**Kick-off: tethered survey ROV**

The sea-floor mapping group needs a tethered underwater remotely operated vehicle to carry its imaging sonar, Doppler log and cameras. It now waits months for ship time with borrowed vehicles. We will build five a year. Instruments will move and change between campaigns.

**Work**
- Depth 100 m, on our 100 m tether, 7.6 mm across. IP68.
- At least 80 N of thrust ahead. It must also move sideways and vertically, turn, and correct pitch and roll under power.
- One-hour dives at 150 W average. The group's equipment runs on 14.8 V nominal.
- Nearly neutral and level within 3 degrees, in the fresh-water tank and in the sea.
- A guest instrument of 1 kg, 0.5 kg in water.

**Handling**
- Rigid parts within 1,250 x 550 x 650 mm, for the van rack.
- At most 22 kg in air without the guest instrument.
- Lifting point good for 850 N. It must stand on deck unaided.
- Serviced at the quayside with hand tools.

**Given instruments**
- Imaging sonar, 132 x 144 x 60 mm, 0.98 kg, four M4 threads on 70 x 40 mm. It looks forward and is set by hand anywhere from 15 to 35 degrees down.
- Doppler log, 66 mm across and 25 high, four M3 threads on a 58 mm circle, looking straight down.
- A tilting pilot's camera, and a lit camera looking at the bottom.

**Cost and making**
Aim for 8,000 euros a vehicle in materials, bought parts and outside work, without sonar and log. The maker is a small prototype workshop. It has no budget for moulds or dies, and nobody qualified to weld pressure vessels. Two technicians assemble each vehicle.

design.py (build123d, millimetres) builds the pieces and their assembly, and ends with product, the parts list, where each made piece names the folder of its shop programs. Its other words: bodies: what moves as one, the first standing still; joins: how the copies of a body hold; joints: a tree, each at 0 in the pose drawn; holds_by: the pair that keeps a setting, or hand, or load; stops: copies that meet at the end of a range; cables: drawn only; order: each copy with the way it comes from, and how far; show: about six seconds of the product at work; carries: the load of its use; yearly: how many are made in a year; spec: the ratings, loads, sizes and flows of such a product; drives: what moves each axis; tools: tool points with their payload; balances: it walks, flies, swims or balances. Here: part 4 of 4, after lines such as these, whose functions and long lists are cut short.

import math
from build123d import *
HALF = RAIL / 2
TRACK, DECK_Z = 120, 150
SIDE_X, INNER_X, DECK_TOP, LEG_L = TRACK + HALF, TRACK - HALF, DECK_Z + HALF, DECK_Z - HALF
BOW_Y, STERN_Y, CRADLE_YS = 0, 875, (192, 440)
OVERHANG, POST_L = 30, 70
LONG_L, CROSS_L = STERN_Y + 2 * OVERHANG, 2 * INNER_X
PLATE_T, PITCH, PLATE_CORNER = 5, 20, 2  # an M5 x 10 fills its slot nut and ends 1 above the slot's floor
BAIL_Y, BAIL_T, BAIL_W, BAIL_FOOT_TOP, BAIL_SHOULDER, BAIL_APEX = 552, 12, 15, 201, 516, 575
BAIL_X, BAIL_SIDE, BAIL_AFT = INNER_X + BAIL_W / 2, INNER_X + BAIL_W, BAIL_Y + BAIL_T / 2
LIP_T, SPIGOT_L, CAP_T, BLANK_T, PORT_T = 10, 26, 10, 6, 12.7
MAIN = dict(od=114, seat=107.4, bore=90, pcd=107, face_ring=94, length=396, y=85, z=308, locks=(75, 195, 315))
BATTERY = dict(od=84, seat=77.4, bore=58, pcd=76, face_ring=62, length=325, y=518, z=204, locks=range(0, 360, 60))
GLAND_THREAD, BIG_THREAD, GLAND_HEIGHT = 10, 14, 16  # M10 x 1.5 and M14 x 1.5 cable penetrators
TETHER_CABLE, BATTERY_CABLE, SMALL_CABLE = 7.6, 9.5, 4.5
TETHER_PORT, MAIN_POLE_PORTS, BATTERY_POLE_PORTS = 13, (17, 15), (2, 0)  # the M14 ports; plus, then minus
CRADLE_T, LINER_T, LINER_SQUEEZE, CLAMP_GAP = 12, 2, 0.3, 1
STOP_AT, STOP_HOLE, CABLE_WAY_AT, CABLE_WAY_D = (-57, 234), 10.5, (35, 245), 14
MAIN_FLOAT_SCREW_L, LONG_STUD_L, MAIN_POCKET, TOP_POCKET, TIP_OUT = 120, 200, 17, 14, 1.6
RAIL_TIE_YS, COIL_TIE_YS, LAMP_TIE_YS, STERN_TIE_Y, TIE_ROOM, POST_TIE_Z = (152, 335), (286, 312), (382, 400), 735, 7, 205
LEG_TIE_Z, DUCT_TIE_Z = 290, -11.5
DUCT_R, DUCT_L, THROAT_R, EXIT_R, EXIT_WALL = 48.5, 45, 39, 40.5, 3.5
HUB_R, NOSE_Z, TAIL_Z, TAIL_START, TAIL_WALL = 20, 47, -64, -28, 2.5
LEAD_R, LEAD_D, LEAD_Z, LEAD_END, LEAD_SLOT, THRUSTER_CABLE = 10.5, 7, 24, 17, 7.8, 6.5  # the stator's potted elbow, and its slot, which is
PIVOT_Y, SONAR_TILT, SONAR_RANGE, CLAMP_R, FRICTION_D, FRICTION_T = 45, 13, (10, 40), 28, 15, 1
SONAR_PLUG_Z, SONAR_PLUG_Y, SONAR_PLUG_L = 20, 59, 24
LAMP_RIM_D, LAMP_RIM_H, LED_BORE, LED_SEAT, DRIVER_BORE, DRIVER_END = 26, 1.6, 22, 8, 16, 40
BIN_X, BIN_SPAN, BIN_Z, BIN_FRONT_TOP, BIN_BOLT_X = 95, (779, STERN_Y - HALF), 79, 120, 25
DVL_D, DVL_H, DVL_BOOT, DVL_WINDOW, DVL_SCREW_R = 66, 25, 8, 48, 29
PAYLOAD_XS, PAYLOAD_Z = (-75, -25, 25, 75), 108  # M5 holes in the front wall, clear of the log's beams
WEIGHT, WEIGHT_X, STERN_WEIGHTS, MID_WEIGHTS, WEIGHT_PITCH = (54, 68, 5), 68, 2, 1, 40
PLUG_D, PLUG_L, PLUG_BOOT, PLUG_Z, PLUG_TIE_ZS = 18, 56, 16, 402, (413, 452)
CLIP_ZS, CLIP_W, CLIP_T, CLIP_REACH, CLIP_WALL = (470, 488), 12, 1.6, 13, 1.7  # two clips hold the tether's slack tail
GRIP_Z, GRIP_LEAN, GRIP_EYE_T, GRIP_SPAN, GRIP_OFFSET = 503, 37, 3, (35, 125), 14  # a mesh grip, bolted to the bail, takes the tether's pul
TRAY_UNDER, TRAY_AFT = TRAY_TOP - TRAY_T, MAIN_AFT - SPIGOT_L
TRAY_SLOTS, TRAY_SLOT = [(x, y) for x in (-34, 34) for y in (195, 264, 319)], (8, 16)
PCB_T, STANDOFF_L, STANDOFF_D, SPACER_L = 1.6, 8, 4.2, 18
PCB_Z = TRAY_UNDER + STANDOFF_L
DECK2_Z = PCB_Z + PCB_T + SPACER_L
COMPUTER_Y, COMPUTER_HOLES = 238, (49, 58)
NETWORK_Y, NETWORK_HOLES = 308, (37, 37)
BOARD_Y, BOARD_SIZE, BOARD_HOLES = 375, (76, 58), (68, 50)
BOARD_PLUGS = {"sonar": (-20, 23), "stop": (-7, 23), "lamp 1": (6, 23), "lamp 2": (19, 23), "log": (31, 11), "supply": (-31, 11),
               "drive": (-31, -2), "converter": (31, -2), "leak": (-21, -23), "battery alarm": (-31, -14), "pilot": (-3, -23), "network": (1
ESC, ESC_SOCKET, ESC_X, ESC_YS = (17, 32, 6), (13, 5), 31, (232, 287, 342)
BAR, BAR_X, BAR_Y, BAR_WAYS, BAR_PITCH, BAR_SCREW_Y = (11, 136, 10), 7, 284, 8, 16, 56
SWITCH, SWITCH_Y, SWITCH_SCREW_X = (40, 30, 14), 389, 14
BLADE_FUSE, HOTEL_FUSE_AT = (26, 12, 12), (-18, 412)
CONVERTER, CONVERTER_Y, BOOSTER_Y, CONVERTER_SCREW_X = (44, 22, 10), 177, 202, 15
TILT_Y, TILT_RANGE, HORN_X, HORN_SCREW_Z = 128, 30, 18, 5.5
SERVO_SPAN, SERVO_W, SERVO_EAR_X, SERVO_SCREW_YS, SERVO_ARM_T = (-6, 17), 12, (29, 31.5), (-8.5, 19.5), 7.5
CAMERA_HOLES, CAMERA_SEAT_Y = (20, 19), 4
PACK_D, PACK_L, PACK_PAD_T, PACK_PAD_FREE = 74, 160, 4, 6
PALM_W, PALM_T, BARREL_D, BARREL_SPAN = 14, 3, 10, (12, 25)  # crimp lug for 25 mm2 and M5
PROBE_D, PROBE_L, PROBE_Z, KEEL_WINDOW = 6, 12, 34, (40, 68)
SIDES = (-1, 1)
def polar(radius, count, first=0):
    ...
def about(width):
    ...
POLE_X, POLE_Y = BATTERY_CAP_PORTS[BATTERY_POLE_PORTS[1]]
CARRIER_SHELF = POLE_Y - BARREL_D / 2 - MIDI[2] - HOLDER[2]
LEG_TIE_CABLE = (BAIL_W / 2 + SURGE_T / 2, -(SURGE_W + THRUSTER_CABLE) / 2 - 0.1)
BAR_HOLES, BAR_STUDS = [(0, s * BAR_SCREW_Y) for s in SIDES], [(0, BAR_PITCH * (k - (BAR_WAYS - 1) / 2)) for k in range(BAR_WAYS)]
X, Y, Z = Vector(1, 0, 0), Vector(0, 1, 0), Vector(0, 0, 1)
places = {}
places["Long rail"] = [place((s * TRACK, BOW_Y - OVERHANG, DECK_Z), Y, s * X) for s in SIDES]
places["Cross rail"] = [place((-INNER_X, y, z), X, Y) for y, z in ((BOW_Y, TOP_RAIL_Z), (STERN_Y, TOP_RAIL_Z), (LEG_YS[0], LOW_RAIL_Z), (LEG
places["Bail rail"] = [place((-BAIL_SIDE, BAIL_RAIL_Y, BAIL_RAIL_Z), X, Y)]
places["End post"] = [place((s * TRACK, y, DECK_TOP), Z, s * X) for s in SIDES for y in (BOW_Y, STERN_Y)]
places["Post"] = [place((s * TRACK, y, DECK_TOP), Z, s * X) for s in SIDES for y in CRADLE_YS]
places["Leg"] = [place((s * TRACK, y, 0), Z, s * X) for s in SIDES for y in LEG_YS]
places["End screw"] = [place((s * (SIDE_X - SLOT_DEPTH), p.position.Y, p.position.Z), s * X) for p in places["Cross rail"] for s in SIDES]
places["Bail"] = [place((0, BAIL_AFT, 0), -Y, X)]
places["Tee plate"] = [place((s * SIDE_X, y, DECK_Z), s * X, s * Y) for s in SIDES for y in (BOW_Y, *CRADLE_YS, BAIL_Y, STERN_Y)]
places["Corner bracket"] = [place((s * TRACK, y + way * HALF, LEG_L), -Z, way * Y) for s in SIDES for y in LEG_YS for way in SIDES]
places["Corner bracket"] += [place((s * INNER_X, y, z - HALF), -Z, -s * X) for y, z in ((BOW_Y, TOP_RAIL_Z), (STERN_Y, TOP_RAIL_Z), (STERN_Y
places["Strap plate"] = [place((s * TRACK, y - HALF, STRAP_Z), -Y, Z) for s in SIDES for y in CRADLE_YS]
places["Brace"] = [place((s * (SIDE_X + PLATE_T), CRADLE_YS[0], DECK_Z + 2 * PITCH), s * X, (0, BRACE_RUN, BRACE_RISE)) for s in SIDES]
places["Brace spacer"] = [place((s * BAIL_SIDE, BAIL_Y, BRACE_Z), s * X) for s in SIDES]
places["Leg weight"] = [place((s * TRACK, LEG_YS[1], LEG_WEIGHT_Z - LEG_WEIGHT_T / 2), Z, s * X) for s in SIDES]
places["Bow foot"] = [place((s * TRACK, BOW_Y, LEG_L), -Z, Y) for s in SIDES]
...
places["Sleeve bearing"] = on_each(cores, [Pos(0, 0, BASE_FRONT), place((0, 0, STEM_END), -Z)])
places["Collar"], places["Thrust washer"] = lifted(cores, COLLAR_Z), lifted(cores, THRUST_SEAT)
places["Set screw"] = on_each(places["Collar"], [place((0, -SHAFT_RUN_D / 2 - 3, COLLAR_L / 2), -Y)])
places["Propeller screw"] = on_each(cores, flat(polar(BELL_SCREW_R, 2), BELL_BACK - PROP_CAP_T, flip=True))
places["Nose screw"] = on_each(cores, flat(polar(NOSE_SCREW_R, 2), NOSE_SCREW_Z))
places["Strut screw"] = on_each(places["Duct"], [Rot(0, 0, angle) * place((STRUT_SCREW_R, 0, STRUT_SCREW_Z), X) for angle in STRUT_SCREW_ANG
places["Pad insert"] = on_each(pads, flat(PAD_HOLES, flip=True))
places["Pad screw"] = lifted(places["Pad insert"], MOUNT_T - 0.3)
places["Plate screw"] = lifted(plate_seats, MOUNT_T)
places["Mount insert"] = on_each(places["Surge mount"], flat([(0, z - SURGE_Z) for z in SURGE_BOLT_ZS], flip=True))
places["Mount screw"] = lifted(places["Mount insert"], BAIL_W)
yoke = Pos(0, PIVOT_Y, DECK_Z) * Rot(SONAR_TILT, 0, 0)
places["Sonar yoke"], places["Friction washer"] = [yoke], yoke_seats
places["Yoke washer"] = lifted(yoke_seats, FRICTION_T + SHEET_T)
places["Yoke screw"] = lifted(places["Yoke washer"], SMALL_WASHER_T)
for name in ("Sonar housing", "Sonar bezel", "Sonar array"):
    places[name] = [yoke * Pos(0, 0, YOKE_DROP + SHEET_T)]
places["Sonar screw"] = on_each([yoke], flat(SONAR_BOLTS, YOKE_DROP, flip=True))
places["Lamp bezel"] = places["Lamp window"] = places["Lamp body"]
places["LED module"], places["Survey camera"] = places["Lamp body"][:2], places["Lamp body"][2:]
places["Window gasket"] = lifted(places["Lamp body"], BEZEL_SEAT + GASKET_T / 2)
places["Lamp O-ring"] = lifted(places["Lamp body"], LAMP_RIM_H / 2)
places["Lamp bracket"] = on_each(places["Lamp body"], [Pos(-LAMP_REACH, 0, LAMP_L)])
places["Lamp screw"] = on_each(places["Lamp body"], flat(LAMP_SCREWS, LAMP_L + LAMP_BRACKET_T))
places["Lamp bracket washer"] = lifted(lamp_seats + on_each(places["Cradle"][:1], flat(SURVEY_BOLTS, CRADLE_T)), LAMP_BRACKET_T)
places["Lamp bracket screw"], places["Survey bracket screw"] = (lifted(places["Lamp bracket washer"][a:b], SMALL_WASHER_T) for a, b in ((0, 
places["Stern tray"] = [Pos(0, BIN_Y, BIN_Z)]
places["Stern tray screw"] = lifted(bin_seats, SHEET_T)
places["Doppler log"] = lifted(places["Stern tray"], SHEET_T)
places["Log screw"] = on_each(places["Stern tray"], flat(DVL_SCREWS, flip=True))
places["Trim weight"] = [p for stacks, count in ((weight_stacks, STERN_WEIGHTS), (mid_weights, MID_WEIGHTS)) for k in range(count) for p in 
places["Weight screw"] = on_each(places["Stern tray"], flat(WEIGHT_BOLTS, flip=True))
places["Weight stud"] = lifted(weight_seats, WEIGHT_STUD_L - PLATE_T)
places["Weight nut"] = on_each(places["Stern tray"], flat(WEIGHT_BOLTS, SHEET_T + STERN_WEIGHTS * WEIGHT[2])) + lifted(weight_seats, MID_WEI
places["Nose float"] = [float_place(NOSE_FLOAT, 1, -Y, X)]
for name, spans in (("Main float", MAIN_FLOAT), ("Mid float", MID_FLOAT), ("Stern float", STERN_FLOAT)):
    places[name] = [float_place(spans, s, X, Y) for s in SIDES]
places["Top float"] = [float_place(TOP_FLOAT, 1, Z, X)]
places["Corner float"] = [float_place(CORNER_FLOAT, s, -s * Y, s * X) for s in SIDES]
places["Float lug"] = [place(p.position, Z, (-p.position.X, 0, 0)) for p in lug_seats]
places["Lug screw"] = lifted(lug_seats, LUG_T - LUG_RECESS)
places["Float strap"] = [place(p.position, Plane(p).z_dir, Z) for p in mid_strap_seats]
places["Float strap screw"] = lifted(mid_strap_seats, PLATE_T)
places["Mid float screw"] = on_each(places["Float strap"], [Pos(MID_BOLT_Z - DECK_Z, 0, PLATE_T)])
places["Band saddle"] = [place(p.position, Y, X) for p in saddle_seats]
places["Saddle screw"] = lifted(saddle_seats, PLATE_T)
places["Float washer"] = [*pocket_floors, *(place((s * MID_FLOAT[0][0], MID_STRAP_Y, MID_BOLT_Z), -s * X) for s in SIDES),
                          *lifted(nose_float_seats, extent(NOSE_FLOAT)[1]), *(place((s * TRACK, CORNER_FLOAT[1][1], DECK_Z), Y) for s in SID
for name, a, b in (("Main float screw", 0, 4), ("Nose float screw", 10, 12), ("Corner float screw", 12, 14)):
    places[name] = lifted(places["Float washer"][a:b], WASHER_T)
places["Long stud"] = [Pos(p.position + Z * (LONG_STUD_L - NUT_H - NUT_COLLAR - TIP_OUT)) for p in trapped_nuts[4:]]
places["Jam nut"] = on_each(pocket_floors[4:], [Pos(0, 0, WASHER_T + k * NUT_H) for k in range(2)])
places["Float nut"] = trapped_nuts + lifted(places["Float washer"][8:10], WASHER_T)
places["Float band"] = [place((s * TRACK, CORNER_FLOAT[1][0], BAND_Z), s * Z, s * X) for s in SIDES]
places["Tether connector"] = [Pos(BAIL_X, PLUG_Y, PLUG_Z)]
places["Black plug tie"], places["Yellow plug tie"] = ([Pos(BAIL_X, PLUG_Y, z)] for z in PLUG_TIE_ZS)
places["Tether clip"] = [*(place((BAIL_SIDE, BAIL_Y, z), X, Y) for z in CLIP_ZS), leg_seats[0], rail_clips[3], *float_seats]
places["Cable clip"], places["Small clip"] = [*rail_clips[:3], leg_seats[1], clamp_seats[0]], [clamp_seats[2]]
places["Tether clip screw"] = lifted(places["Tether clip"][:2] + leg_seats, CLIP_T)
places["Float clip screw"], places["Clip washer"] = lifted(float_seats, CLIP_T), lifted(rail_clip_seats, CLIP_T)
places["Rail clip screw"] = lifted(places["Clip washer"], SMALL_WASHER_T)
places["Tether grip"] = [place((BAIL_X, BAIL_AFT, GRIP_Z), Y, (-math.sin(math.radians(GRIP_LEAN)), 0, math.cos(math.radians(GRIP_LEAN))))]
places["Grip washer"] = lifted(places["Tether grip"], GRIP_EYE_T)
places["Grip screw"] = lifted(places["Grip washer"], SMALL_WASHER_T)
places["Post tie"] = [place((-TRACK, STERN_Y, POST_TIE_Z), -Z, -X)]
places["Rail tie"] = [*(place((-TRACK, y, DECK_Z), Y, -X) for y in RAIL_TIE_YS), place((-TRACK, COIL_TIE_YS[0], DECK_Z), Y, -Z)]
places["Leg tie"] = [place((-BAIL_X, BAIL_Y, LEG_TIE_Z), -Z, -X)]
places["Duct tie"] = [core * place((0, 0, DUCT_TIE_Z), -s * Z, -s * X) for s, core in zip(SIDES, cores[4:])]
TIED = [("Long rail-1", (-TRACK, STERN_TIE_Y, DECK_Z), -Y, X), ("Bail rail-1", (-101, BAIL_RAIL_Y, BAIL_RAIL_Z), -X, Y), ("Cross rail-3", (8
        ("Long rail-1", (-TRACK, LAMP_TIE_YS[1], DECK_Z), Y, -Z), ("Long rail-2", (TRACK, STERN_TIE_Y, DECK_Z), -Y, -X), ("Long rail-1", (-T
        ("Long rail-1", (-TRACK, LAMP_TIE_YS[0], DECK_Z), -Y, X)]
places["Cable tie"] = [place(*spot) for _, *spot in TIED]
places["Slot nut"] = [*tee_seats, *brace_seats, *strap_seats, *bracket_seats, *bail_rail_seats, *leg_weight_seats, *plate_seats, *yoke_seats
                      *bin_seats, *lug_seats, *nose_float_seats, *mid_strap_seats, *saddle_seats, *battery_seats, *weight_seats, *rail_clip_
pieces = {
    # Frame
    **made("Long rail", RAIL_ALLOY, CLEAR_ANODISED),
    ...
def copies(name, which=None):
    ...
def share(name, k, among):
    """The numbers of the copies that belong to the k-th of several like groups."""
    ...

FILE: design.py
def heading(spot, way):
    return tuple(round(v, 4) + 0 for v in Plane(spot).from_local_coords(way) - spot.position)


def put(name, which=None, way=Z, travel=30, **more):
    """A step for each direction; way is given in the piece's own axes."""
    steps = {}
    for k in range(len(places[name])) if which is None else which:
        steps.setdefault(heading(places[name][k], way), []).append(f"{name}-{k + 1}")
    return [{"put": names, "from": direction, "travel": travel, **more} for direction, names in steps.items()]


def first(name, k=0):
    return [{"put": copies(name, [k])}]


def wrap(name, which=None, how="tied"):
    return [{"put": copies(name, which), "in_place": how}]


def group(name, steps, way, travel):
    return [{"group": name, "steps": steps}, {"put": [f"@{name}"], "from": tuple(way), "travel": travel}]


def load_nuts(rail, k, length, way=Z):
    inverse = places[rail][k].inverse()
    local = [(inverse * spot).position for spot in places["Slot nut"]]
    inside = [i for i, p in enumerate(local) if min(abs(p.X), abs(p.Y)) < 1 and max(abs(p.X), abs(p.Y)) < HALF + 1 and 0 < p.Z < length]
    return [{"put": copies("Slot nut", inside), "from": heading(places[rail][k], way), "travel": length}] if inside else []


def cross_rail(k, way):
    nuts = load_nuts("Cross rail", k, CROSS_L)
    return group(f"cross rail {k + 1}", first("Cross rail", k) + nuts, way, 150) if nuts else [{"put": copies("Cross rail", [k]), "from": tuple(way), "travel": 150}]


def propeller(k):
    return ("Right propeller", "Left propeller")[k % 2], [k // 2]


def thruster(k):
    own = lambda name: share(name, k, len(THRUSTERS))
    mount = put("Thruster plate", [k], -Z) if k < 4 else put("Surge mount", [k - 4], -Z) + put("Mount insert", share("Mount insert", k - 4, len(SIDES)))
    rotor = first("Rotor bell", k) + put("Shaft", [k], -Z, 60) + put("Thrust washer", [k], travel=50) + put("Magnet ring", [k]) + put(*propeller(k), -Z) + put("Propeller screw", own("Propeller screw"))
    return [*first("Thruster base", k), *put("Stator", [k], -Z, 50), *put("Sleeve bearing", own("Sleeve bearing")),
            *group(f"{THRUSTERS[k]} rotor", rotor, heading(cores[k], -Z), 60), *put("Collar", [k]), *put("Set screw", [k]),
            *put("Nose cone", [k]), *put("Nose screw", own("Nose screw")), *put("Duct", [k], -Z, 50), *put("Strut screw", own("Strut screw")),
            *put("Pad insert", own("Pad insert")), *mount, *put("Pad screw", own("Pad screw"))]


def sealed_flange(name, k):
    return first(f"{name} flange", k) + put(f"{name} O-ring", share(f"{name} O-ring", k, 2), -Z) + put(f"{name} face ring", [k])


def trim_weights(first_layer, layers):
    return [step for k in range(first_layer, first_layer + layers) for step in put("Trim weight", (2 * k, 2 * k + 1), travel=60)]


def lamp(k):
    inside = put("LED module", [k], -Z, 40) if k < len(SIDES) else put("Survey camera", way=-Z, travel=40)
    return [*first("Lamp body", k), *inside, *put("Small penetrator", [k]), *put("Lamp O-ring", [k], -Z), *put("Lamp window", [k], -Z), *put("Window gasket", [k], -Z), *put("Lamp bezel", [k], -Z)]


tray_steps = [
    *first("Tray"), *put("Standoff", way=-Z), *put("Bus bar"), *put("Drive switch"), *put("Converter"), *put("Sonar converter"), *put("Hotel fuse"), *put("Module screw"), *put("Motor controller"), *put("Heat pad"),
    *put("Bulkhead", way=-Y), *put("Bulkhead screw"), *put("Leak probe", [0]),
    {"put": ["Tilt servo-1", "Servo horn-1"], "from": (-1, 0, 0), "travel": 40}, *put("Servo screw"), *put("Camera mount", way=-X), *put("Horn screw"), *put("Camera", way=-Y), *put("Camera screw"),
    *put("Computer"), *put("Ethernet switch"), *put("Interface board"), *put("Spacer"), *put("Autopilot"), *put("Tether modem"), *put("Board screw")]
main_steps = [
    *sealed_flange("Main", 1), *put("Main cap"), *put("Main cap screw"), *put("Tether penetrator"), *put("Pressure sensor"), *put("Spare plug"), *put("Battery penetrator", (0, 1)), *put("Small penetrator", range(4, 11)),
    *put("Thruster penetrator"), *put("Vent plug", [0]), *group("tray", tray_steps, -Y, 30), *put("Tray screw"), *put("Main tube", travel=MAIN["length"]), *put("Main liner", travel=MAIN["length"]),
    *group("port flange", sealed_flange("Main", 0) + put("Port") + put("Port washer") + put("Port screw"), -Y, 40), *put("Main lock screw")]
carrier_steps = [*first("Fuse carrier"), *put("Fuse holder"), *put("Minus terminal"), *put("Charge fuse"), *put("Fuse screw"), {"put": ["Leak probe-2"], "path": [(0, 0, 10), (60, 0, 0)]}]
battery_cap_steps = [*first("Battery cap"), *put("Relief valve"), *put("Vent plug", [1]), *put("Charge socket"), *put("Main switch"), *put("Battery penetrator", (2, 3)), *put("Small penetrator", [3])]
# Flange, carrier, pack and cap are screwed together and wired on the bench, the fuse last; then the tube slides over them
battery_steps = [
    *sealed_flange("Battery", 0), *group("fuse carrier", carrier_steps, Y, 30), *put("Carrier screw", travel=12),
    *group("pack", first("Battery pack") + put("Pack band", travel=PACK_L) + put("Pack pad", way=-Z), Y, 30), *put("Pack screw", travel=12),
    *group("battery cap", battery_cap_steps, -Y, 30), *put("Battery cap screw"), *put("Fuse"), *put("Cable lug"), *put("Terminal washer"), *put("Terminal screw"),
    *put("Battery tube", way=-Z, travel=BATTERY["length"]), *put("Battery liner", way=-Z, travel=BATTERY["length"]),
    *group("blank flange", sealed_flange("Battery", 1) + put("Blank cap") + put("Blank cap screw"), Y, 40), *put("Battery lock screw")]
sonar_steps = [*first("Sonar yoke"), {"put": ["Sonar housing-1", "Sonar bezel-1", "Sonar array-1"], "from": heading(yoke, Z), "travel": 120}, *put("Sonar screw")]
stern_tray_steps = [*first("Stern tray"), *put("Doppler log", travel=60), *put("Log screw"), *trim_weights(0, STERN_WEIGHTS), *put("Weight screw", travel=35), *put("Weight nut", range(4))]

order = [
    # Frame
    *first("Long rail"), *cross_rail(4, X), *put("Long rail", [1], X), *(step for k in range(2) for step in load_nuts("Long rail", k, LONG_L, -Z)), *put("End screw", (8, 9)),
    *put("Leg", way=-Z), *(step for k in range(4) for step in load_nuts("Leg", k, LEG_L, -Z)), *put("Corner bracket", range(8)), *put("Bracket screw", range(16), travel=10),
    *cross_rail(2, -Z), *cross_rail(3, -Z), *put("End screw", range(4, 8)),
    *put("End post"), *put("Post"), *(step for name in ("End post", "Post") for k in range(4) for step in load_nuts(name, k, POST_L)),
    *cross_rail(0, Z), *cross_rail(1, Z), *put("End screw", range(4)), *put("Corner bracket", range(8, 14), X), *put("Bracket screw", range(16, 28), travel=25),
    *put("Bail", way=Y), *put("Tee plate"), *put("Tee screw"), *put("Bail screw"),
    *group("bail rail", first("Bail rail") + load_nuts("Bail rail", 0, 2 * BAIL_SIDE), Y, 30), *put("Bail rail washer"), *put("Bail rail screw"),
    *put("Leg weight", way=-Z, travel=100), *put("Leg weight screw"), *put("Bow foot"), *put("Bow foot screw"), *put("Float lug"), *put("Lug screw"), *put("Band saddle"), *put("Saddle screw"),
    *put("Weight stud"), *trim_weights(STERN_WEIGHTS, MID_WEIGHTS), *put("Weight nut", range(4, 8)),
    *put("Cradle", way=Y, travel=100), *put("Strap plate"), *put("Strap screw"), *put("Cradle screw"), *put("Stop switch"), *put("Stop switch nut"),
    *put("Lamp bracket", way=X), *put("Lamp bracket washer"), *put("Lamp bracket screw"), *put("Survey bracket screw"),
    *(step for k, name in enumerate(("lamp 1", "lamp 2", "survey camera")) for step in group(name, lamp(k), -Z, 30)), *put("Lamp screw"),
    *put("Brace"), *put("Brace foot screw"), *(step for k in range(2) for step in [{"put": copies("Brace spacer", [k]), "from": tuple(Y), "travel": 30}, *put("Brace head screw", [k])]),
    # Battery: wired, closed and vacuum-tested, then passed in over the stern with its switch off and its three leads trailing.
    # It is charged in place. For service the top float and the clamps come off, its tail is raised, and the tube is drawn off aft
    *put("Battery seat", way=Y, travel=40), *put("Battery seat screw"), {"group": "battery housing", "steps": battery_steps}, {"put": ["@battery housing"], "path": [(0, 0, 90), (0, 450, 0)]},
    *put("Battery clamp", way=Y, travel=60), *put("Clamp screw", range(4, 8)),
    # Sonar and nose float; the yoke's ears are sprung inward to pass the washers
    *put("Friction washer"), *group("sonar", sonar_steps, -Z, 60), *put("Yoke washer"), *put("Yoke screw"),
    *put("Nose float", way=-Z), *put("Float washer", (10, 11)), *put("Nose float screw", travel=45),
    # Thrusters and stern tray
    *(step for k, name in enumerate(THRUSTERS) for step in group(f"{name} thruster", thruster(k), heading(places["Thruster plate"][k], Z) if k < 4 else SIDES[k - 4] * X, 30)),
    *put("Plate screw", travel=12), *put("Mount screw"), *group("stern tray", stern_tray_steps, -Z, 70), *put("Stern tray screw"),
    # The main housing comes after the thrusters and the stern tray. The free end of each cable goes through its cap and is plugged in before the tube slides over the tray.
    # For service its clamps come off, its nose is raised 7 degrees, and the tube is drawn off over the bow thruster; cap and tray stay on their cables
    *group("main housing", main_steps, Z, 150), *put("Main clamp", way=Y, travel=70), *put("Cable clip", [4]), *put("Small clip"), *put("Clamp screw", range(4)),
    *put("Tether connector", way=-Y), *wrap("Black plug tie"), *wrap("Yellow plug tie"), *put("Tether clip", range(4)), *put("Cable clip", range(4), travel=15), *put("Tether clip screw"),
    *put("Clip washer", travel=5), *put("Rail clip screw", travel=12), *put("Tether grip"), *put("Grip washer", travel=5), *put("Grip screw", travel=20),
    *wrap("Rail tie"), *wrap("Cable tie"), *wrap("Post tie"), *wrap("Leg tie"), *wrap("Duct tie"),
    # Floats
    *put("Float nut", range(8), X, 15), *put("Main float", way=Y, travel=140), *put("Stern float", way=Y, travel=200), *put("Top float", travel=70), *put("Float washer", range(8)),
    *put("Main float screw", travel=MAIN_FLOAT_SCREW_L + MAIN_POCKET),
    *(step for k in range(4) for step in group(f"headed stud {k + 1}", first("Long stud", k) + put("Jam nut", [2 * k]) + put("Jam nut", [2 * k + 1]), Z, LONG_STUD_L + TOP_POCKET)),
    *put("Tether clip", (4, 5)), *put("Float clip screw"),
    *put("Mid float", [0], -Z, 60), *put("Mid float", [1], Z, 60), *put("Float strap"), *put("Float strap screw"), *put("Mid float screw", travel=70), *put("Float washer", (8, 9), travel=12), *put("Float nut", (8, 9), travel=12),
    *put("Corner float", [0], Z), *put("Corner float", [1], -Z), *put("Float washer", (12, 13)), *put("Corner float screw", travel=75), *wrap("Float band")]


# ---- Joins
def joined(name, other, how):
    """Each copy of the first piece with the copy of the other that carries it."""
    return [[copy, f"{other}-{k * len(places[other]) // len(places[name]) + 1}", how] for k, copy in enumerate(copies(name))]


joins = [
    *joined("Stator", "Thruster base", "glue"), *joined("Magnet ring", "Rotor bell", "glue"), *joined("Thrust washer", "Rotor bell", "glue"),  # marine epoxy
    *joined("Shaft", "Rotor bell", "press"),  # on the shaft's knurl
    *joined("Sleeve bearing", "Thruster base", "press"),  # thrust washer and collar also trap their flanges
    *joined("Pad insert", "Duct", "press"), *joined("Mount insert", "Surge mount", "press"),  # knurled inserts that are melted in
    *joined("Standoff", "Tray", "press"),  # self-clinching: the sheet flows into their undercut
    *joined("Motor controller", "Tray", "glue"), *([*pair, "glue"] for pair in zip(copies("LED module"), copies("Lamp body"))),  # thermal epoxy
    *joined("Heat pad", "Tray", "glue"), *joined("Pack band", "Battery pack", "glue"), *joined("Friction washer", "Long rail", "glue"),  # self-adhesive
    ["Survey camera-1", "Lamp body-3", "glue"], ["Leak probe-1", "Bulkhead-1", "glue"], ["Leak probe-2", "Fuse carrier-1", "glue"], *joined("Pack pad", "Battery pack", "glue"),
    *joined("Main liner", "Main tube", "clamp"), *joined("Battery liner", "Battery tube", "clamp"), *joined("Main clamp", "Main liner", "clamp"), *joined("Battery clamp", "Battery liner", "clamp"),
    *joined("Float band", "Corner float", "tie"), *joined("Float band", "Band saddle", "tie"), *([copy, "Long rail-1", "tie"] for copy in copies("Rail tie")),
    *([copy, rail, "tie"] for copy, (rail, *_) in zip(copies("Cable tie"), TIED)), ["Post tie-1", "End post-2", "tie"],
    ["Leg tie-1", "Surge mount-1", "tie"], *([*pair, "tie"] for pair in zip(copies("Duct tie"), copies("Duct", (4, 5)))),
    *([tie, other, "tie"] for tie in ("Black plug tie-1", "Yellow plug tie-1") for other in ("Tether connector-1", "Bail-1"))]

rotors = {f"{name} rotor": [*(f"{piece}-{k + 1}" for piece in ("Magnet ring", "Rotor bell", "Thrust washer", "Shaft", "Collar", "Set screw")), *copies(*propeller(k)), *copies("Propeller screw", (2 * k, 2 * k + 1))]
          for k, name in enumerate(THRUSTERS)}
SONAR_TRAVEL = [angle - SONAR_TILT for angle in SONAR_RANGE]

# ---- Cables
BLACK_CABLE, RED_CABLE, BLUE_CABLE, GREY_CABLE = "black rubber", "#c0281e rubber", "#2f8fd0 rubber", "#8a8d90 rubber"
LEAD, SIGNAL, PATCH, ROPE, PLUG_H = 2.6, 1.6, 3, 8, 7
POLE_FINISHES, LEAD_RUN = (RED_CABLE, BLACK_CABLE), (72, 245)  # x and z at which the main leads run aft


def cable(d, finish, *points, starts_on="frame"):
    """Each point is a place, or a place and the cable's direction there."""
    stops = [p if len(p) == 2 else (p,) for p in points]
    return {"d": d, "finish": finish, "through": [[starts_on if k == 0 else "frame", *(tuple(v) for v in stop)] for k, stop in enumerate(stops)]}


def leaving(spot, at, way):
    return Plane(spot).from_local_coords(at), heading(spot, way)


def inward(gland):
    return [leaving(gland, (0, 0, z), -Z) for z in (GLAND_HEIGHT + 1, -CAP_T - 3)]


def outward(gland):
    return [leaving(gland, (0, 0, z), Z) for z in (-CAP_T - 3, GLAND_HEIGHT + 1)]


def coil(centre, first, axis, radius, pitch, sixths):
    plane = Plane(centre, x_dir=first, z_dir=axis)
    return [tuple(plane.from_local_coords((*polar(radius, 6)[k % 6], pitch * k / 6))) for k in range(sixths + 1)]


def u_turn(start, end, way):
    """A half circle that leaves its start along 'way'; the start itself is left out."""
    centre, half = (Vector(start) + end) / 2, (Vector(end) - start) / 2
    return [(centre - half * c + way * (half.length * s), half.normalized() * s + way * c) for c, s in polar(1, 8)[1:5]]


def tied(k, way=Z):
    return leaving(places["Cable tie"][k], (HALF + TIE_ROOM / 2, 0, 0), way)


def clipped(name, k, way=Y):
    """Both ends of a clip's loop."""
    d = {"Tether clip": TETHER_CABLE, "Cable clip": THRUSTER_CABLE, "Small clip": SMALL_CABLE}[name]
    return [leaving(places[name][k], Vector(CLIP_REACH, 0, d / 2 + CLIP_WALL) + way * y, way) for y in about(CLIP_W)]


def on_duct(k):
    return leaving(cores[k], (0, DUCT_R + THRUSTER_CABLE / 2 + 0.1, DUCT_TIE_Z), -Z)


def barrel(k, way):
    return leaving(places["Cable lug"][k], (BARREL_SPAN[1], 0, BARREL_D / 2), way)


def socket(name, way=-Z, aside=0):
    x, y = BOARD_PLUGS[name]
    return (x, BOARD_Y + y + aside, PCB_Z + PCB_T + PLUG_H), way


def thruster_cable(k, port, *points):
    """The three lowest penetrators of each side lead to that side's controllers, the lowest to the foremost."""
    s, row = (1, 8 - port) if port < 9 else (-1, port - 9)
    inside = ([(17, 440, 272), (24, 380, 272), (26, 310, 275), (28, 278, 283)], [(28, 440, 281), (29, 385, 282), (29, 334, 286)], [(33, 440, 294), (31, 400, 293)])[row]
    return cable(THRUSTER_CABLE, BLACK_CABLE, *(leaving(cores[k], (0, r, LEAD_Z), Y) for r in (LEAD_END, HUB_R + 1)), *points, *inward(main_ports[port]),
                 *((s * x, y, z) for x, y, z in inside), (s * (ESC_X - 2), ESC_YS[row] + ESC[1] / 2 + ESC_SOCKET[1], TRAY_UNDER - 4))


def lamp_cable(k, *points):
    return cable(SMALL_CABLE, BLACK_CABLE, leaving(places["Lamp body"][k], (0, 0, DRIVER_END - 8), Z), *outward(lamp_glands[k]), *points)


def cable_way(side, cradle, aside=0):
    return [((side * CABLE_WAY_AT[0] + aside, CRADLE_YS[cradle] - HALF + y, CABLE_WAY_AT[1]), Y) for y in (-1, CRADLE_T + 1)]


def controller_leads(s, row):
    """Plus and minus from the bus bars, and the signal from the autopilot through the tray's slot."""
    y, edge, under, stud_z = ESC_YS[row], s * (ESC_X - ESC[0] / 2), TRAY_UNDER - ESC[2], TRAY_UNDER - BAR[2] - 3
    near, far = (BAR_Y + BAR_STUDS[k][1] for k in ((0, 1), (3, 4), (5, 6))[row][::s])
    slot_x, slot_y = s * (TRAY_SLOTS[-1][0] + 2), TRAY_SLOTS[row][1]
    header = (s * 21, COMPUTER_Y - 8 + 8 * row, DECK2_Z + PCB_T + 2)
    over = ([(33, 222, 326), (39, 200, 313)], [(33, 243, 326), (38, 254, 312)], [(33, 262, 328), (36, 303, 316)])[row]
    return [cable(LEAD, (BLACK_CABLE, RED_CABLE)[s < 0], ((edge, (3 * y + near) / 4, under + 1), (-s, (near - y) / 20, -1)), ((s * BAR_X, near, stud_z), (-s, (near - y) / 20, 0))),
            cable(LEAD, (RED_CABLE, BLACK_CABLE)[s < 0], ((edge, (3 * y + far) / 4, under + 1), (-s, (far - y) / 15, -1.6)), ((-s * BAR_X, far, stud_z), (-s, 0, 0.4))),
            cable(SIGNAL, GREY_CABLE, (header, (s, 0, 0)), *((s * x, y, z) for x, y, z in over), ((slot_x, slot_y, TRAY_UNDER + 1), (0, 1, -1.5)), (slot_x, y - ESC[1] / 2, under + 2))]


def main_lead(k, *points):
    """From its lug, out through the battery's cap, round beside both housings and in through the main cap; k: 0 for plus, 1 for minus."""
    leaves, enters = outward(places["Battery penetrator"][k + 2]), inward(places["Battery penetrator"][k])
    front, aft = (Vector(SIDES[k] * LEAD_RUN[0], at.Y, LEAD_RUN[1]) for at in (leaves[1][0], enters[0][0]))
    return cable(BATTERY_CABLE, POLE_FINISHES[k], barrel(2 * k + 1, X), *leaves, *u_turn(leaves[1][0], front, -Y), (aft, Y), *u_turn(aft, enters[0][0], Y), enters[1], *points)


def in_carrier(*at):
    return leaving(carrier, at, Z)


def on_gland(gland, aside):
    return leaving(gland, (aside, 0, -CAP_T - 1), Z)


# Supply rails
#   Battery, 14.8 V, rated 180 A: lithium-ion pack, 150 A MIDI fuse (taken out for transport), two 25 mm2 silicone leads through penetrators to the
#   drive switch and the minus bar. At 132 A a lead loses 12 W/m and the fuse 6 W. In the battery housing each lead runs straight,
#   65 mm in all, and carries that heat out to the water: the lugs stay under 85 C.
#   The main switch, in the battery's cap, works the on/off input of the pack's protection board: with it off, nothing outside the pack is live.
#   Charge, 16.8 V 8 A: charge socket, which is dead without a charger, 10 A fuse, two 2.5 mm2 leads (0.4 W/m each), charge input of the pack.
#   Drives, 14.8 V: drive switch, bus bars, 2.5 mm2 leads to each 30 A controller. A thruster takes 21 A at full thrust and 26 A at peak, six take 126 and 156 A.
#   Hotel, 14.8 V 6 A: tapped ahead of the drive switch, through its own 10 A fuse to the interface board, which fuses lamps, sonar, log, stop loop and
#   the rest (network and converter) one by one. Drives and hotel together take 132 A at full thrust and 162 A for the moment of a peak.
#   Sonar, 24 V 30 W: a step-up converter behind the sonar's fuse holds its voltage down to 8 V; the nearly empty pack still gives 10 V at a peak.
#   Logic, 5 V 6 A: converter to autopilot and computer, which feed both cameras, tilt servo and pressure sensor.
# Loads and inputs
#   Six motors: a sensorless controller each, by a three-core 6.5 mm cable with bullet plugs; no brakes, no encoders. Autopilot PWM to each controller.
#   The drive switch's current sensor: analogue input of the autopilot. Tilt servo: autopilot PWM. Cameras: USB. Pressure sensor: I2C to the autopilot.
#   Lamps: a MOSFET each on the interface board. Sonar (by its converter) and Doppler log: power from the interface board, data to the Ethernet switch. Tether: one pair to the modem.
#   Stop switch: in series with the drive switch's enable line, so that pulling its key cuts all drives. The board's watchdog holds the same line up
#   only while the link's heartbeat comes; its firmware is no part of this design, and without it the drives stay off.
#   Leak probes: the main housing's to the interface board; the battery housing's to the pack's alarm contact, which a hot pack closes too.
#   Either only raises an alarm at the surface: the drives stay on, to bring the vehicle up.
cables = [
    # Thrusters
    thruster_cable(0, 11, (-33, -29, 272), (-47, 5, 273), (-58, 46, 276), (-76, 110, 296), (-88, 155, 319), *clipped("Cable clip", 4, -Y), (-102, 223, 318), (-119, 251, 284), (-123, 274, 219), (-135, 297, 174),
                   ((-SIDE_X - 3.5, RAIL_TIE_YS[1], DECK_Z), (0, 3, -1)), (-138, 400, 131), *clipped("Cable clip", 2, -Y), (-145, 517, 152), (-140, 531, 201), (-136, 530, 252),
                   leaving(places["Leg tie"][0], (*LEG_TIE_CABLE, 0), -Z), (-109, 538, 318), (-70, 551, 314), (-48, 543, 301)),
    thruster_cable(1, 9, (-50, 902, 270), (-100, 878, 259), (-131, 871, 237), leaving(places["Post tie"][0], (HALF + PLATE_T + 4, -HALF / 2, 0), Z), (-142, 858, 160), (-136, 824, 131), (-111, 790, 131), tied(0),
                   (-92, 682, 146), (-71, 653, 177), (-65, 624, 222), (-43, 596, 253), (-12, 558, 263)),
    thruster_cable(2, 6, (52, 539, 425), (54, 538, 395), *clipped("Cable clip", 0), (56, 599, 362), (55, 591, 324), (45, 557, 301)),
    thruster_cable(3, 8, (57, 567, 118), (65, 569, 132), *clipped("Cable clip", 1, -Y), (88, 578, 190), (68, 585, 228), (36, 580, 252), (14, 556, 265)),
    thruster_cable(4, 10, (-224, 505, 273), on_duct(4), (-231, 569, 299), (-218, 593, 350), (-183, 599, 379), (-140, 594, 388), tied(1, -Z), (-67, 586, 372), (-54, 592, 320), (-39, 580, 279), (-28, 548, 274)),
    thruster_cable(5, 7, (225, 507, 275), on_duct(5), (219, 568, 298), (174, 571, 326), *clipped("Cable clip", 3), (77, 575, 322), (44, 580, 284), (27, 550, 274)),
    # Lamps, survey camera, sonar, log and switches
    lamp_cable(0, (-154, 182, 134), ((-SIDE_X - 3.5, RAIL_TIE_YS[0], DECK_Z - 1), (1, -6, 0)), (-131, 126, 134), (-111, 132, 112), (-83, 172, 103), (-67, 202, 87), (-58, 223, 56), (-62, 248, 44), (-71, 264, 62),
               (-96, 251, 108), (-114, 262, 131), leaving(places["Rail tie"][2], (HALF + TIE_ROOM / 2, 0, 0), Z), (-140, 316, 133), (-166, 327, 109), (-186, 296, 99), (-170, 262, 106), (-136, 260, 119), (-117, 294, 126),
               (-135, 330, 119), (-164, 333, 102), (-184, 301, 92), (-169, 269, 96), (-136, 274, 107), tied(5, -Z), (-108, 345, 136), tied(6, -Z),
               (-94, 425, 159), (-72, 470, 193), (-62, 535, 222), (-66, 574, 278), (-40, 584, 342), (-4, 570, 355), (9, 543, 349), *inward(small_ports["lamp 1"]), (9, 441, 346), (14, 411, 336), socket("lamp 1")),
    lamp_cable(1, (161, 212, 138), (131, 232, 135), (103, 206, 118), tied(2, -Z), (28, 186, 101), (-22, 187, 68), (-51, 215, 42), (-72, 262, 26), (-112, 312, 47), (-146, 352, 68), (-149, 367, 98), (-130, 378, 128), tied(3),
               (-96, 440, 135), (-67, 484, 166), (-53, 551, 215), (-20, 598, 270), (14, 592, 322), (26, 552, 336), *inward(small_ports["lamp 2"]), (24, 442, 339), (20, 411, 334), socket("lamp 2")),
    lamp_cable(2, (52, 156, 214), (39, 161, 238), *cable_way(1, 0), (36, 310, 243), *cable_way(1, 1), (37, 490, 246), (26, 539, 251), (3, 575, 262), (6, 580, 300), (16, 550, 317), *inward(small_ports["survey camera"])),
    cable(SMALL_CABLE, BLACK_CABLE, leaving(places["Sonar housing"][0], (-SONAR_PLUG_L, SONAR_PLUG_Y, SONAR_PLUG_Z), -X), (-52, 124, 98), (-81, 147, 112), (-86, 149, 156), (-61, 109, 194), (-42, 62, 221), (-48, 56, 253),
          (-66, 92, 298), (-78, 149, 326), (-76, 206, 333), (-70, 320, 315), *clipped("Small clip", 0, -Y), (-81, 498, 333), (-67, 544, 340), (-36, 548, 337), *inward(small_ports["sonar"]), starts_on="sonar"),
    cable(SMALL_CABLE, BLACK_CABLE, leaving(places["Doppler log"][0], (0, 0, DVL_H + DVL_BOOT), Z), (15, 813, 138), (60, 792, 142), (99, 765, 147), tied(4), (82, 701, 150), (65, 668, 174), (73, 622, 220), (62, 605, 268),
          (49, 591, 302), (39, 556, 318), *inward(small_ports["log"]), (35, 445, 327), (32, 403, 335), socket("log")),
    cable(SMALL_CABLE, BLACK_CABLE, leaving(places["Stop switch"][0], (0, 0, -CRADLE_T - 8), -Z), (-52, 260, 236), *cable_way(-1, 1), (-50, 486, 233), (-29, 539, 250), (-24, 578, 272), (-16, 584, 322), (-11, 552, 345),
          *inward(small_ports["stop"]), (-8, 442, 347), (-4, 406, 339), socket("stop")),

    cable(SMALL_CABLE, BLACK_CABLE, *outward(alarm_gland), (-8, 460, 230), (-31, 457, 244), (-53, 490, 259), (-60, 530, 283), (-46, 561, 311), (-22, 548, 319), *inward(small_ports["battery alarm"]),
          (-25, 445, 320), (-37, 406, 329), (-36, 374, 332), socket("battery alarm")),
    # Tether, with the spare length of its blue lead, and the lifting rope with its hank; both run on to the surface and end here in the water
    cable(TETHER_CABLE, BLUE_CABLE, leaving(places["Tether connector"][0], (0, 0, PLUG_L + 6), Z), (111, 539, 484), (102, 553, 500), (103, 588, 497), (122, 600, 447), *clipped("Tether clip", 3, -Y),
          (87, 598, 375), (79, 641, 369), (83, 690, 370), *clipped("Tether clip", 4, -Y),
          (85, 782, 392), (76, 789, 442), (48, 784, 475), (0, 779, 481), (-43, 775, 463), (-70, 772, 427), (-67, 773, 383), *clipped("Tether clip", 5),
          (3, 782, 392), (-10, 790, 442), (-45, 781, 475), (-130, 745, 498), (-213, 710, 496), (-293, 665, 458), (-317, 625, 403), (-295, 595, 364), (-250, 572, 342), (-191, 561, 332), *clipped("Tether clip", 2, -Y),
          (-70, 572, 334), (-28, 572, 331), (-5, 550, 329), *inward(main_ports[TETHER_PORT])),
    cable(TETHER_CABLE, "#25282c rubber", leaving(places["Tether connector"][0], (0, 0, -PLUG_BOOT), -Z), (127, 536, 355), (157, 542, 347), (177, 553, 380), (152, 559, 424),
          clipped("Tether clip", 0)[0], clipped("Tether clip", 1)[1], (126, 566, 508),
          *(leaving(places["Tether grip"][0], (x, 0, GRIP_OFFSET), X) for x in GRIP_SPAN), (4, 570, 665), (-54, 565, 780)),
    cable(ROPE, "#c8281c nylon", *coil((47, BAIL_Y, 545), (0.472, 0, 1), (1, 0, -0.472), 14.5, 9, 11), (62, 561, 562), (54, 554, 600), (42, 552, 700), *coil((33, 552, 722), (0, -1, 0), (1, 0, 5), 32, 10, 36), (36, 548, 800)),
    # Battery: pack to fuse and minus terminal, and on to the main housing
    *(cable(BATTERY_CABLE, POLE_FINISHES[k], in_carrier(s * POLE_X, POLE_Y, 0), barrel(2 * k, -X)) for k, s in enumerate(SIDES)),
    main_lead(0, (-10, 439, 292), ((-8, SWITCH_Y + SWITCH[1] / 2, TRAY_UNDER - 7), -Y)),
    main_lead(1, (13, 445, 289), (8, 402, 277), (7, 369, 277), (BAR_X, BAR_Y + BAR_STUDS[-1][1], TRAY_UNDER - BAR[2] - 7)),
    cable(BATTERY_CABLE, RED_CABLE, (-BAR_X, SWITCH_Y - SWITCH[1] / 2, TRAY_UNDER - 10), (-7, 357, 282), (-BAR_X, BAR_Y + BAR_STUDS[-1][1], TRAY_UNDER - BAR[2] - 7)),
    # Charge leads, then the pack's on/off input, alarm contact and leak probe
    cable(LEAD, RED_CABLE, in_carrier(0, CARRIER_SHELF + BLADE_FUSE[2] / 2, 0), leaving(places["Charge fuse"][0], (-BLADE_FUSE[0] / 2, 0, BLADE_FUSE[2] / 2), X)),
    cable(LEAD, RED_CABLE, leaving(places["Charge fuse"][0], (BLADE_FUSE[0] / 2, 0, BLADE_FUSE[2] / 2), X), (-2, 550, 203), (-13, 528, 196), on_gland(places["Charge socket"][0], 2)),
    cable(LEAD, BLACK_CABLE, in_carrier(-6, -15, 0), (-8, 600, 188), (-16, 545, 189), on_gland(places["Charge socket"][0], -2)),
    *(cable(SIGNAL, GREY_CABLE, in_carrier(7 + s, -15, 0), (7 + s, 600, 187), (3 + s, 545, 184), on_gland(places["Main switch"][0], 2 * s)) for s in SIDES),
    cable(SIGNAL, GREY_CABLE, in_carrier(0, 14, 0), (0, 580, 221), outward(alarm_gland)[0]),
    cable(SIGNAL, GREY_CABLE, leaving(places["Leak probe"][1], (0, 0, 0), -Z), (0, 634, 178), leaving(carrier, (0, -17, 0), -Z)),
    # On the tray
    *(lead for s in SIDES for row in range(len(ESC_YS)) for lead in controller_leads(s, row)),
    cable(LEAD, RED_CABLE, ((-17, SWITCH_Y + SWITCH[1] / 2, TRAY_UNDER - 4), Y), (-20, 431, 284), (-16, 443, 298), leaving(places["Hotel fuse"][0], (6, BLADE_FUSE[1] / 2, 9), -Y)),
    cable(LEAD, RED_CABLE, leaving(places["Hotel fuse"][0], (-9, 0, BLADE_FUSE[2]), Z), (-29, 400, 326), socket("supply", aside=2)),
    cable(LEAD, BLACK_CABLE, (BAR_X + 4, BAR_Y + BAR_STUDS[-1][1], TRAY_UNDER - BAR[2] - 3), (20, 365, 287), (24, 397, 286), (8, 427, 300), (-12, 433, 317), (-33, 414, 331), (-33, 391, 331), socket("supply", aside=-2)),
    cable(SIGNAL, GREY_CABLE, socket("drive", Z), (-37, 379, 324), (-42, 400, 318), (-39, 425, 305), (-34, 420, 287), (-25, 405, 289), (-SWITCH[0] / 2, SWITCH_Y + 8, TRAY_UNDER - 7)),
    cable(SIGNAL, GREY_CABLE, (SWITCH[0] / 2, SWITCH_Y + 8, TRAY_UNDER - 4), (25, 410, 293), (27, 427, 299), (38, 420, 316), (41, 350, 328), (24, 285, 336), (12, COMPUTER_Y + 30, DECK2_Z + PCB_T + 1)),
    cable(PATCH, BLACK_CABLE, socket("converter", Z), (34, 361, 327), (42, 330, 320), (42, 261, 312), (43, 212, 316), (34, 196, 301), (30, 193, 295), (CONVERTER[0] / 2, CONVERTER_Y + 7, TRAY_UNDER - 7)),
    cable(PATCH, RED_CABLE, (-CONVERTER[0] / 2, CONVERTER_Y + 7, TRAY_UNDER - 7), (-32, 189, 296), (-37, 193, 315), (-29, 205, 330), (-17, COMPUTER_Y - 22, DECK2_Z + PCB_T + 4)),
    cable(PATCH, BLACK_CABLE, socket("sonar", Z), (-26, 388, 331), (-39, 345, 328), (-42, 274, 316), (-43, 222, 313), (-37, 200, 303), (-29, 199, 294), (-CONVERTER[0] / 2, BOOSTER_Y, TRAY_UNDER - 7)),
    cable(PATCH, RED_CABLE, (CONVERTER[0] / 2, BOOSTER_Y, TRAY_UNDER - 7), (30, 200, 296), (30, 202, 319), (29, 214, 335), (20, 270, 346), (-4, 360, 346), (-22, 440, 338), leaving(small_ports["sonar"], (0, 3.5, -CAP_T - 1), Z)),
    cable(PATCH, GREY_CABLE, socket("pilot", Z), (-3, 340, 337), (-3, 309, 343), (-3, 281, 333), (-3, COMPUTER_Y + 31, DECK2_Z + PCB_T + 2)),
    cable(SIGNAL, RED_CABLE, socket("network", Z), (17, 346, 321), (12, 337, 316), (10, NETWORK_Y + 22, PCB_Z + PCB_T + 3)),
    cable(SIGNAL, RED_CABLE, socket("network", Z, 2), (16, 347, 328), (10, NETWORK_Y + 22, DECK2_Z + PCB_T + 4)),
    cable(SIGNAL, GREY_CABLE, leaving(places["Leak probe"][0], (0, 0, PROBE_L), Z), (-4, 220, 260), (-2, 320, 259), (-1, 410, 270), (-1, 430, 296), (-4, 420, 322), (-16, 372, 334), socket("leak")),
    cable(SIGNAL, GREY_CABLE, leaving(places["Pressure sensor"][0], (0, 0, -CAP_T - 8), -Z), (3, 440, 316), (10, 370, 340), (6, 301, 340), (5, COMPUTER_Y + 31, DECK2_Z + PCB_T + 3)),
    cable(PATCH, BLUE_CABLE, inward(main_ports[TETHER_PORT])[1], (-6, 445, 327), (-12, 400, 327), (-10, 355, 330), ((-9, NETWORK_Y + 22, DECK2_Z + PCB_T + 4), -Y)),
    cable(PATCH, BLACK_CABLE, inward(small_ports["survey camera"])[1], (12, 445, 329), (0, 400, 350), (-18, 320, 348), (-28, 228, 340), (-43, 182, 327), (-32, 172, 319), ((-18, COMPUTER_Y - 54, PCB_Z + PCB_T + 7), Y)),
    cable(SIGNAL, GREY_CABLE, leaving(small_ports["sonar"], (0, -3.5, -CAP_T - 1), -Z), (-20, 440, 326), (-13, 380, 319), (-10, 347, 312), ((-9, NETWORK_Y + 22, PCB_Z + PCB_T + 3), -Y)),
    cable(SIGNAL, GREY_CABLE, leaving(small_ports["log"], (3.5, 0, -CAP_T - 1), -Z), (22, 440, 320), (12, 385, 321), (4, 348, 313), ((2, NETWORK_Y + 22, PCB_Z + PCB_T + 3), -Y)),
    cable(SIGNAL, GREY_CABLE, ((-8, NETWORK_Y - 22, DECK2_Z + PCB_T + 3), -Y), (-8, 274, 320), ((-8, NETWORK_Y - 22, PCB_Z + PCB_T + 3), Y)),
    cable(PATCH, BLUE_CABLE, ((8, NETWORK_Y - 22, PCB_Z + PCB_T + 3), (1, -2, 0)), (27, 272, 311), (34, 255, 314), (34, 206, 316), (43, 177, 316), (29, 166, 314), ((17, COMPUTER_Y - 54, PCB_Z + PCB_T + 7), Y)),
    cable(PATCH, BLACK_CABLE, leaving(tilt_axis, (0, CAMERA_SEAT_Y + 5, 0), Y), ((-5, 150, 313), (-1, 1.4, 1)), ((-9, 164, 319), Y), ((0, COMPUTER_Y - 54, PCB_Z + PCB_T + 9), Y), starts_on="camera"),
    cable(SIGNAL, GREY_CABLE, leaving(tilt_axis, (HORN_X + 24, 11, SERVO_W / 2), Z), (34, 144, 329), (18, 161, 333), (14, 190, 332), (17, COMPUTER_Y - 24, DECK2_Z + PCB_T + 2))]

product = {
    "name": "Tethered survey ROV",
    "yearly": 5,
    "pieces": pieces,
    "bodies": {"frame": ["Long rail-1"], **rotors,
               "sonar": ["Sonar yoke-1", "Sonar housing-1", "Sonar bezel-1", "Sonar array-1", *copies("Sonar screw")],
               "camera": ["Servo horn-1", "Camera mount-1", "Camera-1", *copies("Horn screw"), *copies("Camera screw")]},
    "joins": joins,
    "joints": [
        *({"name": name, "type": "hinge", "on": "frame", "moves": f"{name} rotor", "at": tuple(core.position), "axis": heading(core, Z)} for name, core in zip(THRUSTERS, cores)),
        {"name": "sonar tilt", "type": "hinge", "on": "frame", "moves": "sonar", "at": tuple(yoke.position), "axis": [1, 0, 0], "range": SONAR_TRAVEL,
         "holds_by": ["Friction washer-2", "Sonar yoke-1"]},  # all four yoke screws clamp it, and are slackened to set it
        {"name": "camera tilt", "type": "hinge", "on": "frame", "moves": "camera", "at": tuple(tilt_axis.position), "axis": [1, 0, 0], "range": [-TILT_RANGE, TILT_RANGE]}],
    "stops": [{"joint": "sonar tilt", "at": angle, "between": ["Sonar yoke-1", "Yoke screw-2"]} for angle in SONAR_TRAVEL],
    "drives": [  # the motors' ratings hold in water, which cools them and wets their bearings
        *({"joint": name, "by": [f"Stator-{k + 1}", f"Magnet ring-{k + 1}"], "rated": 0.4, "peak": 0.5, "speed": 3500 * 6} for k, name in enumerate(THRUSTERS)),
        {"joint": "camera tilt", "by": ["Tilt servo-1", "Servo horn-1"], "rated": 0.07, "peak": 0.2, "speed": 300}],
    # A payload, half of whose weight the water carries, is bolted to the stern tray's front wall in place of the tray's trim weights; its cable takes the spare plug's port
    "tools": [{"on": "Stern tray-1", "at": [0, BIN_SPAN[0], PAYLOAD_Z], "payload_kg": 1}],
    "balances": True,  # it swims, and stands on its legs without power
    "cables": cables,
    "order": order,  # each housing is wired before it is closed and vacuum-tested at its vent plug afterwards; cables are laid before their ties
    "show": [
        {"move": {"sonar tilt": SONAR_TRAVEL[1]}, "seconds": 0.7},
        {"move": {"bow heave": -1080, "stern heave": 1080}, "seconds": 1, "steady": True},
        {"light": True, "seconds": 0.3},
        {"move": {"camera tilt": TILT_RANGE}, "seconds": 0.5},
        {"move": {"starboard surge": 1440, "port surge": -1440}, "seconds": 1.2, "steady": True},
        {"move": {"upper sway": 1080, "lower sway": -1080}, "seconds": 1, "steady": True},
        {"move": {"starboard surge": 2160, "port surge": -720, "camera tilt": -TILT_RANGE}, "seconds": 0.8},
        {"move": {"bow heave": 0, "stern heave": 0, "camera tilt": 0}, "seconds": 1}],
    "carries": [{"on": ["Bail-1"], "newtons": 850, "way": [0, 0, 1]}],
    # With its cables, its dense foam and 0.9 kg of trim weights this vehicle weighs 20.0 kg, and displaces 20.1 litres
    "spec": {"grams": 18000, "volts": 14.8, "ip": 68},
}
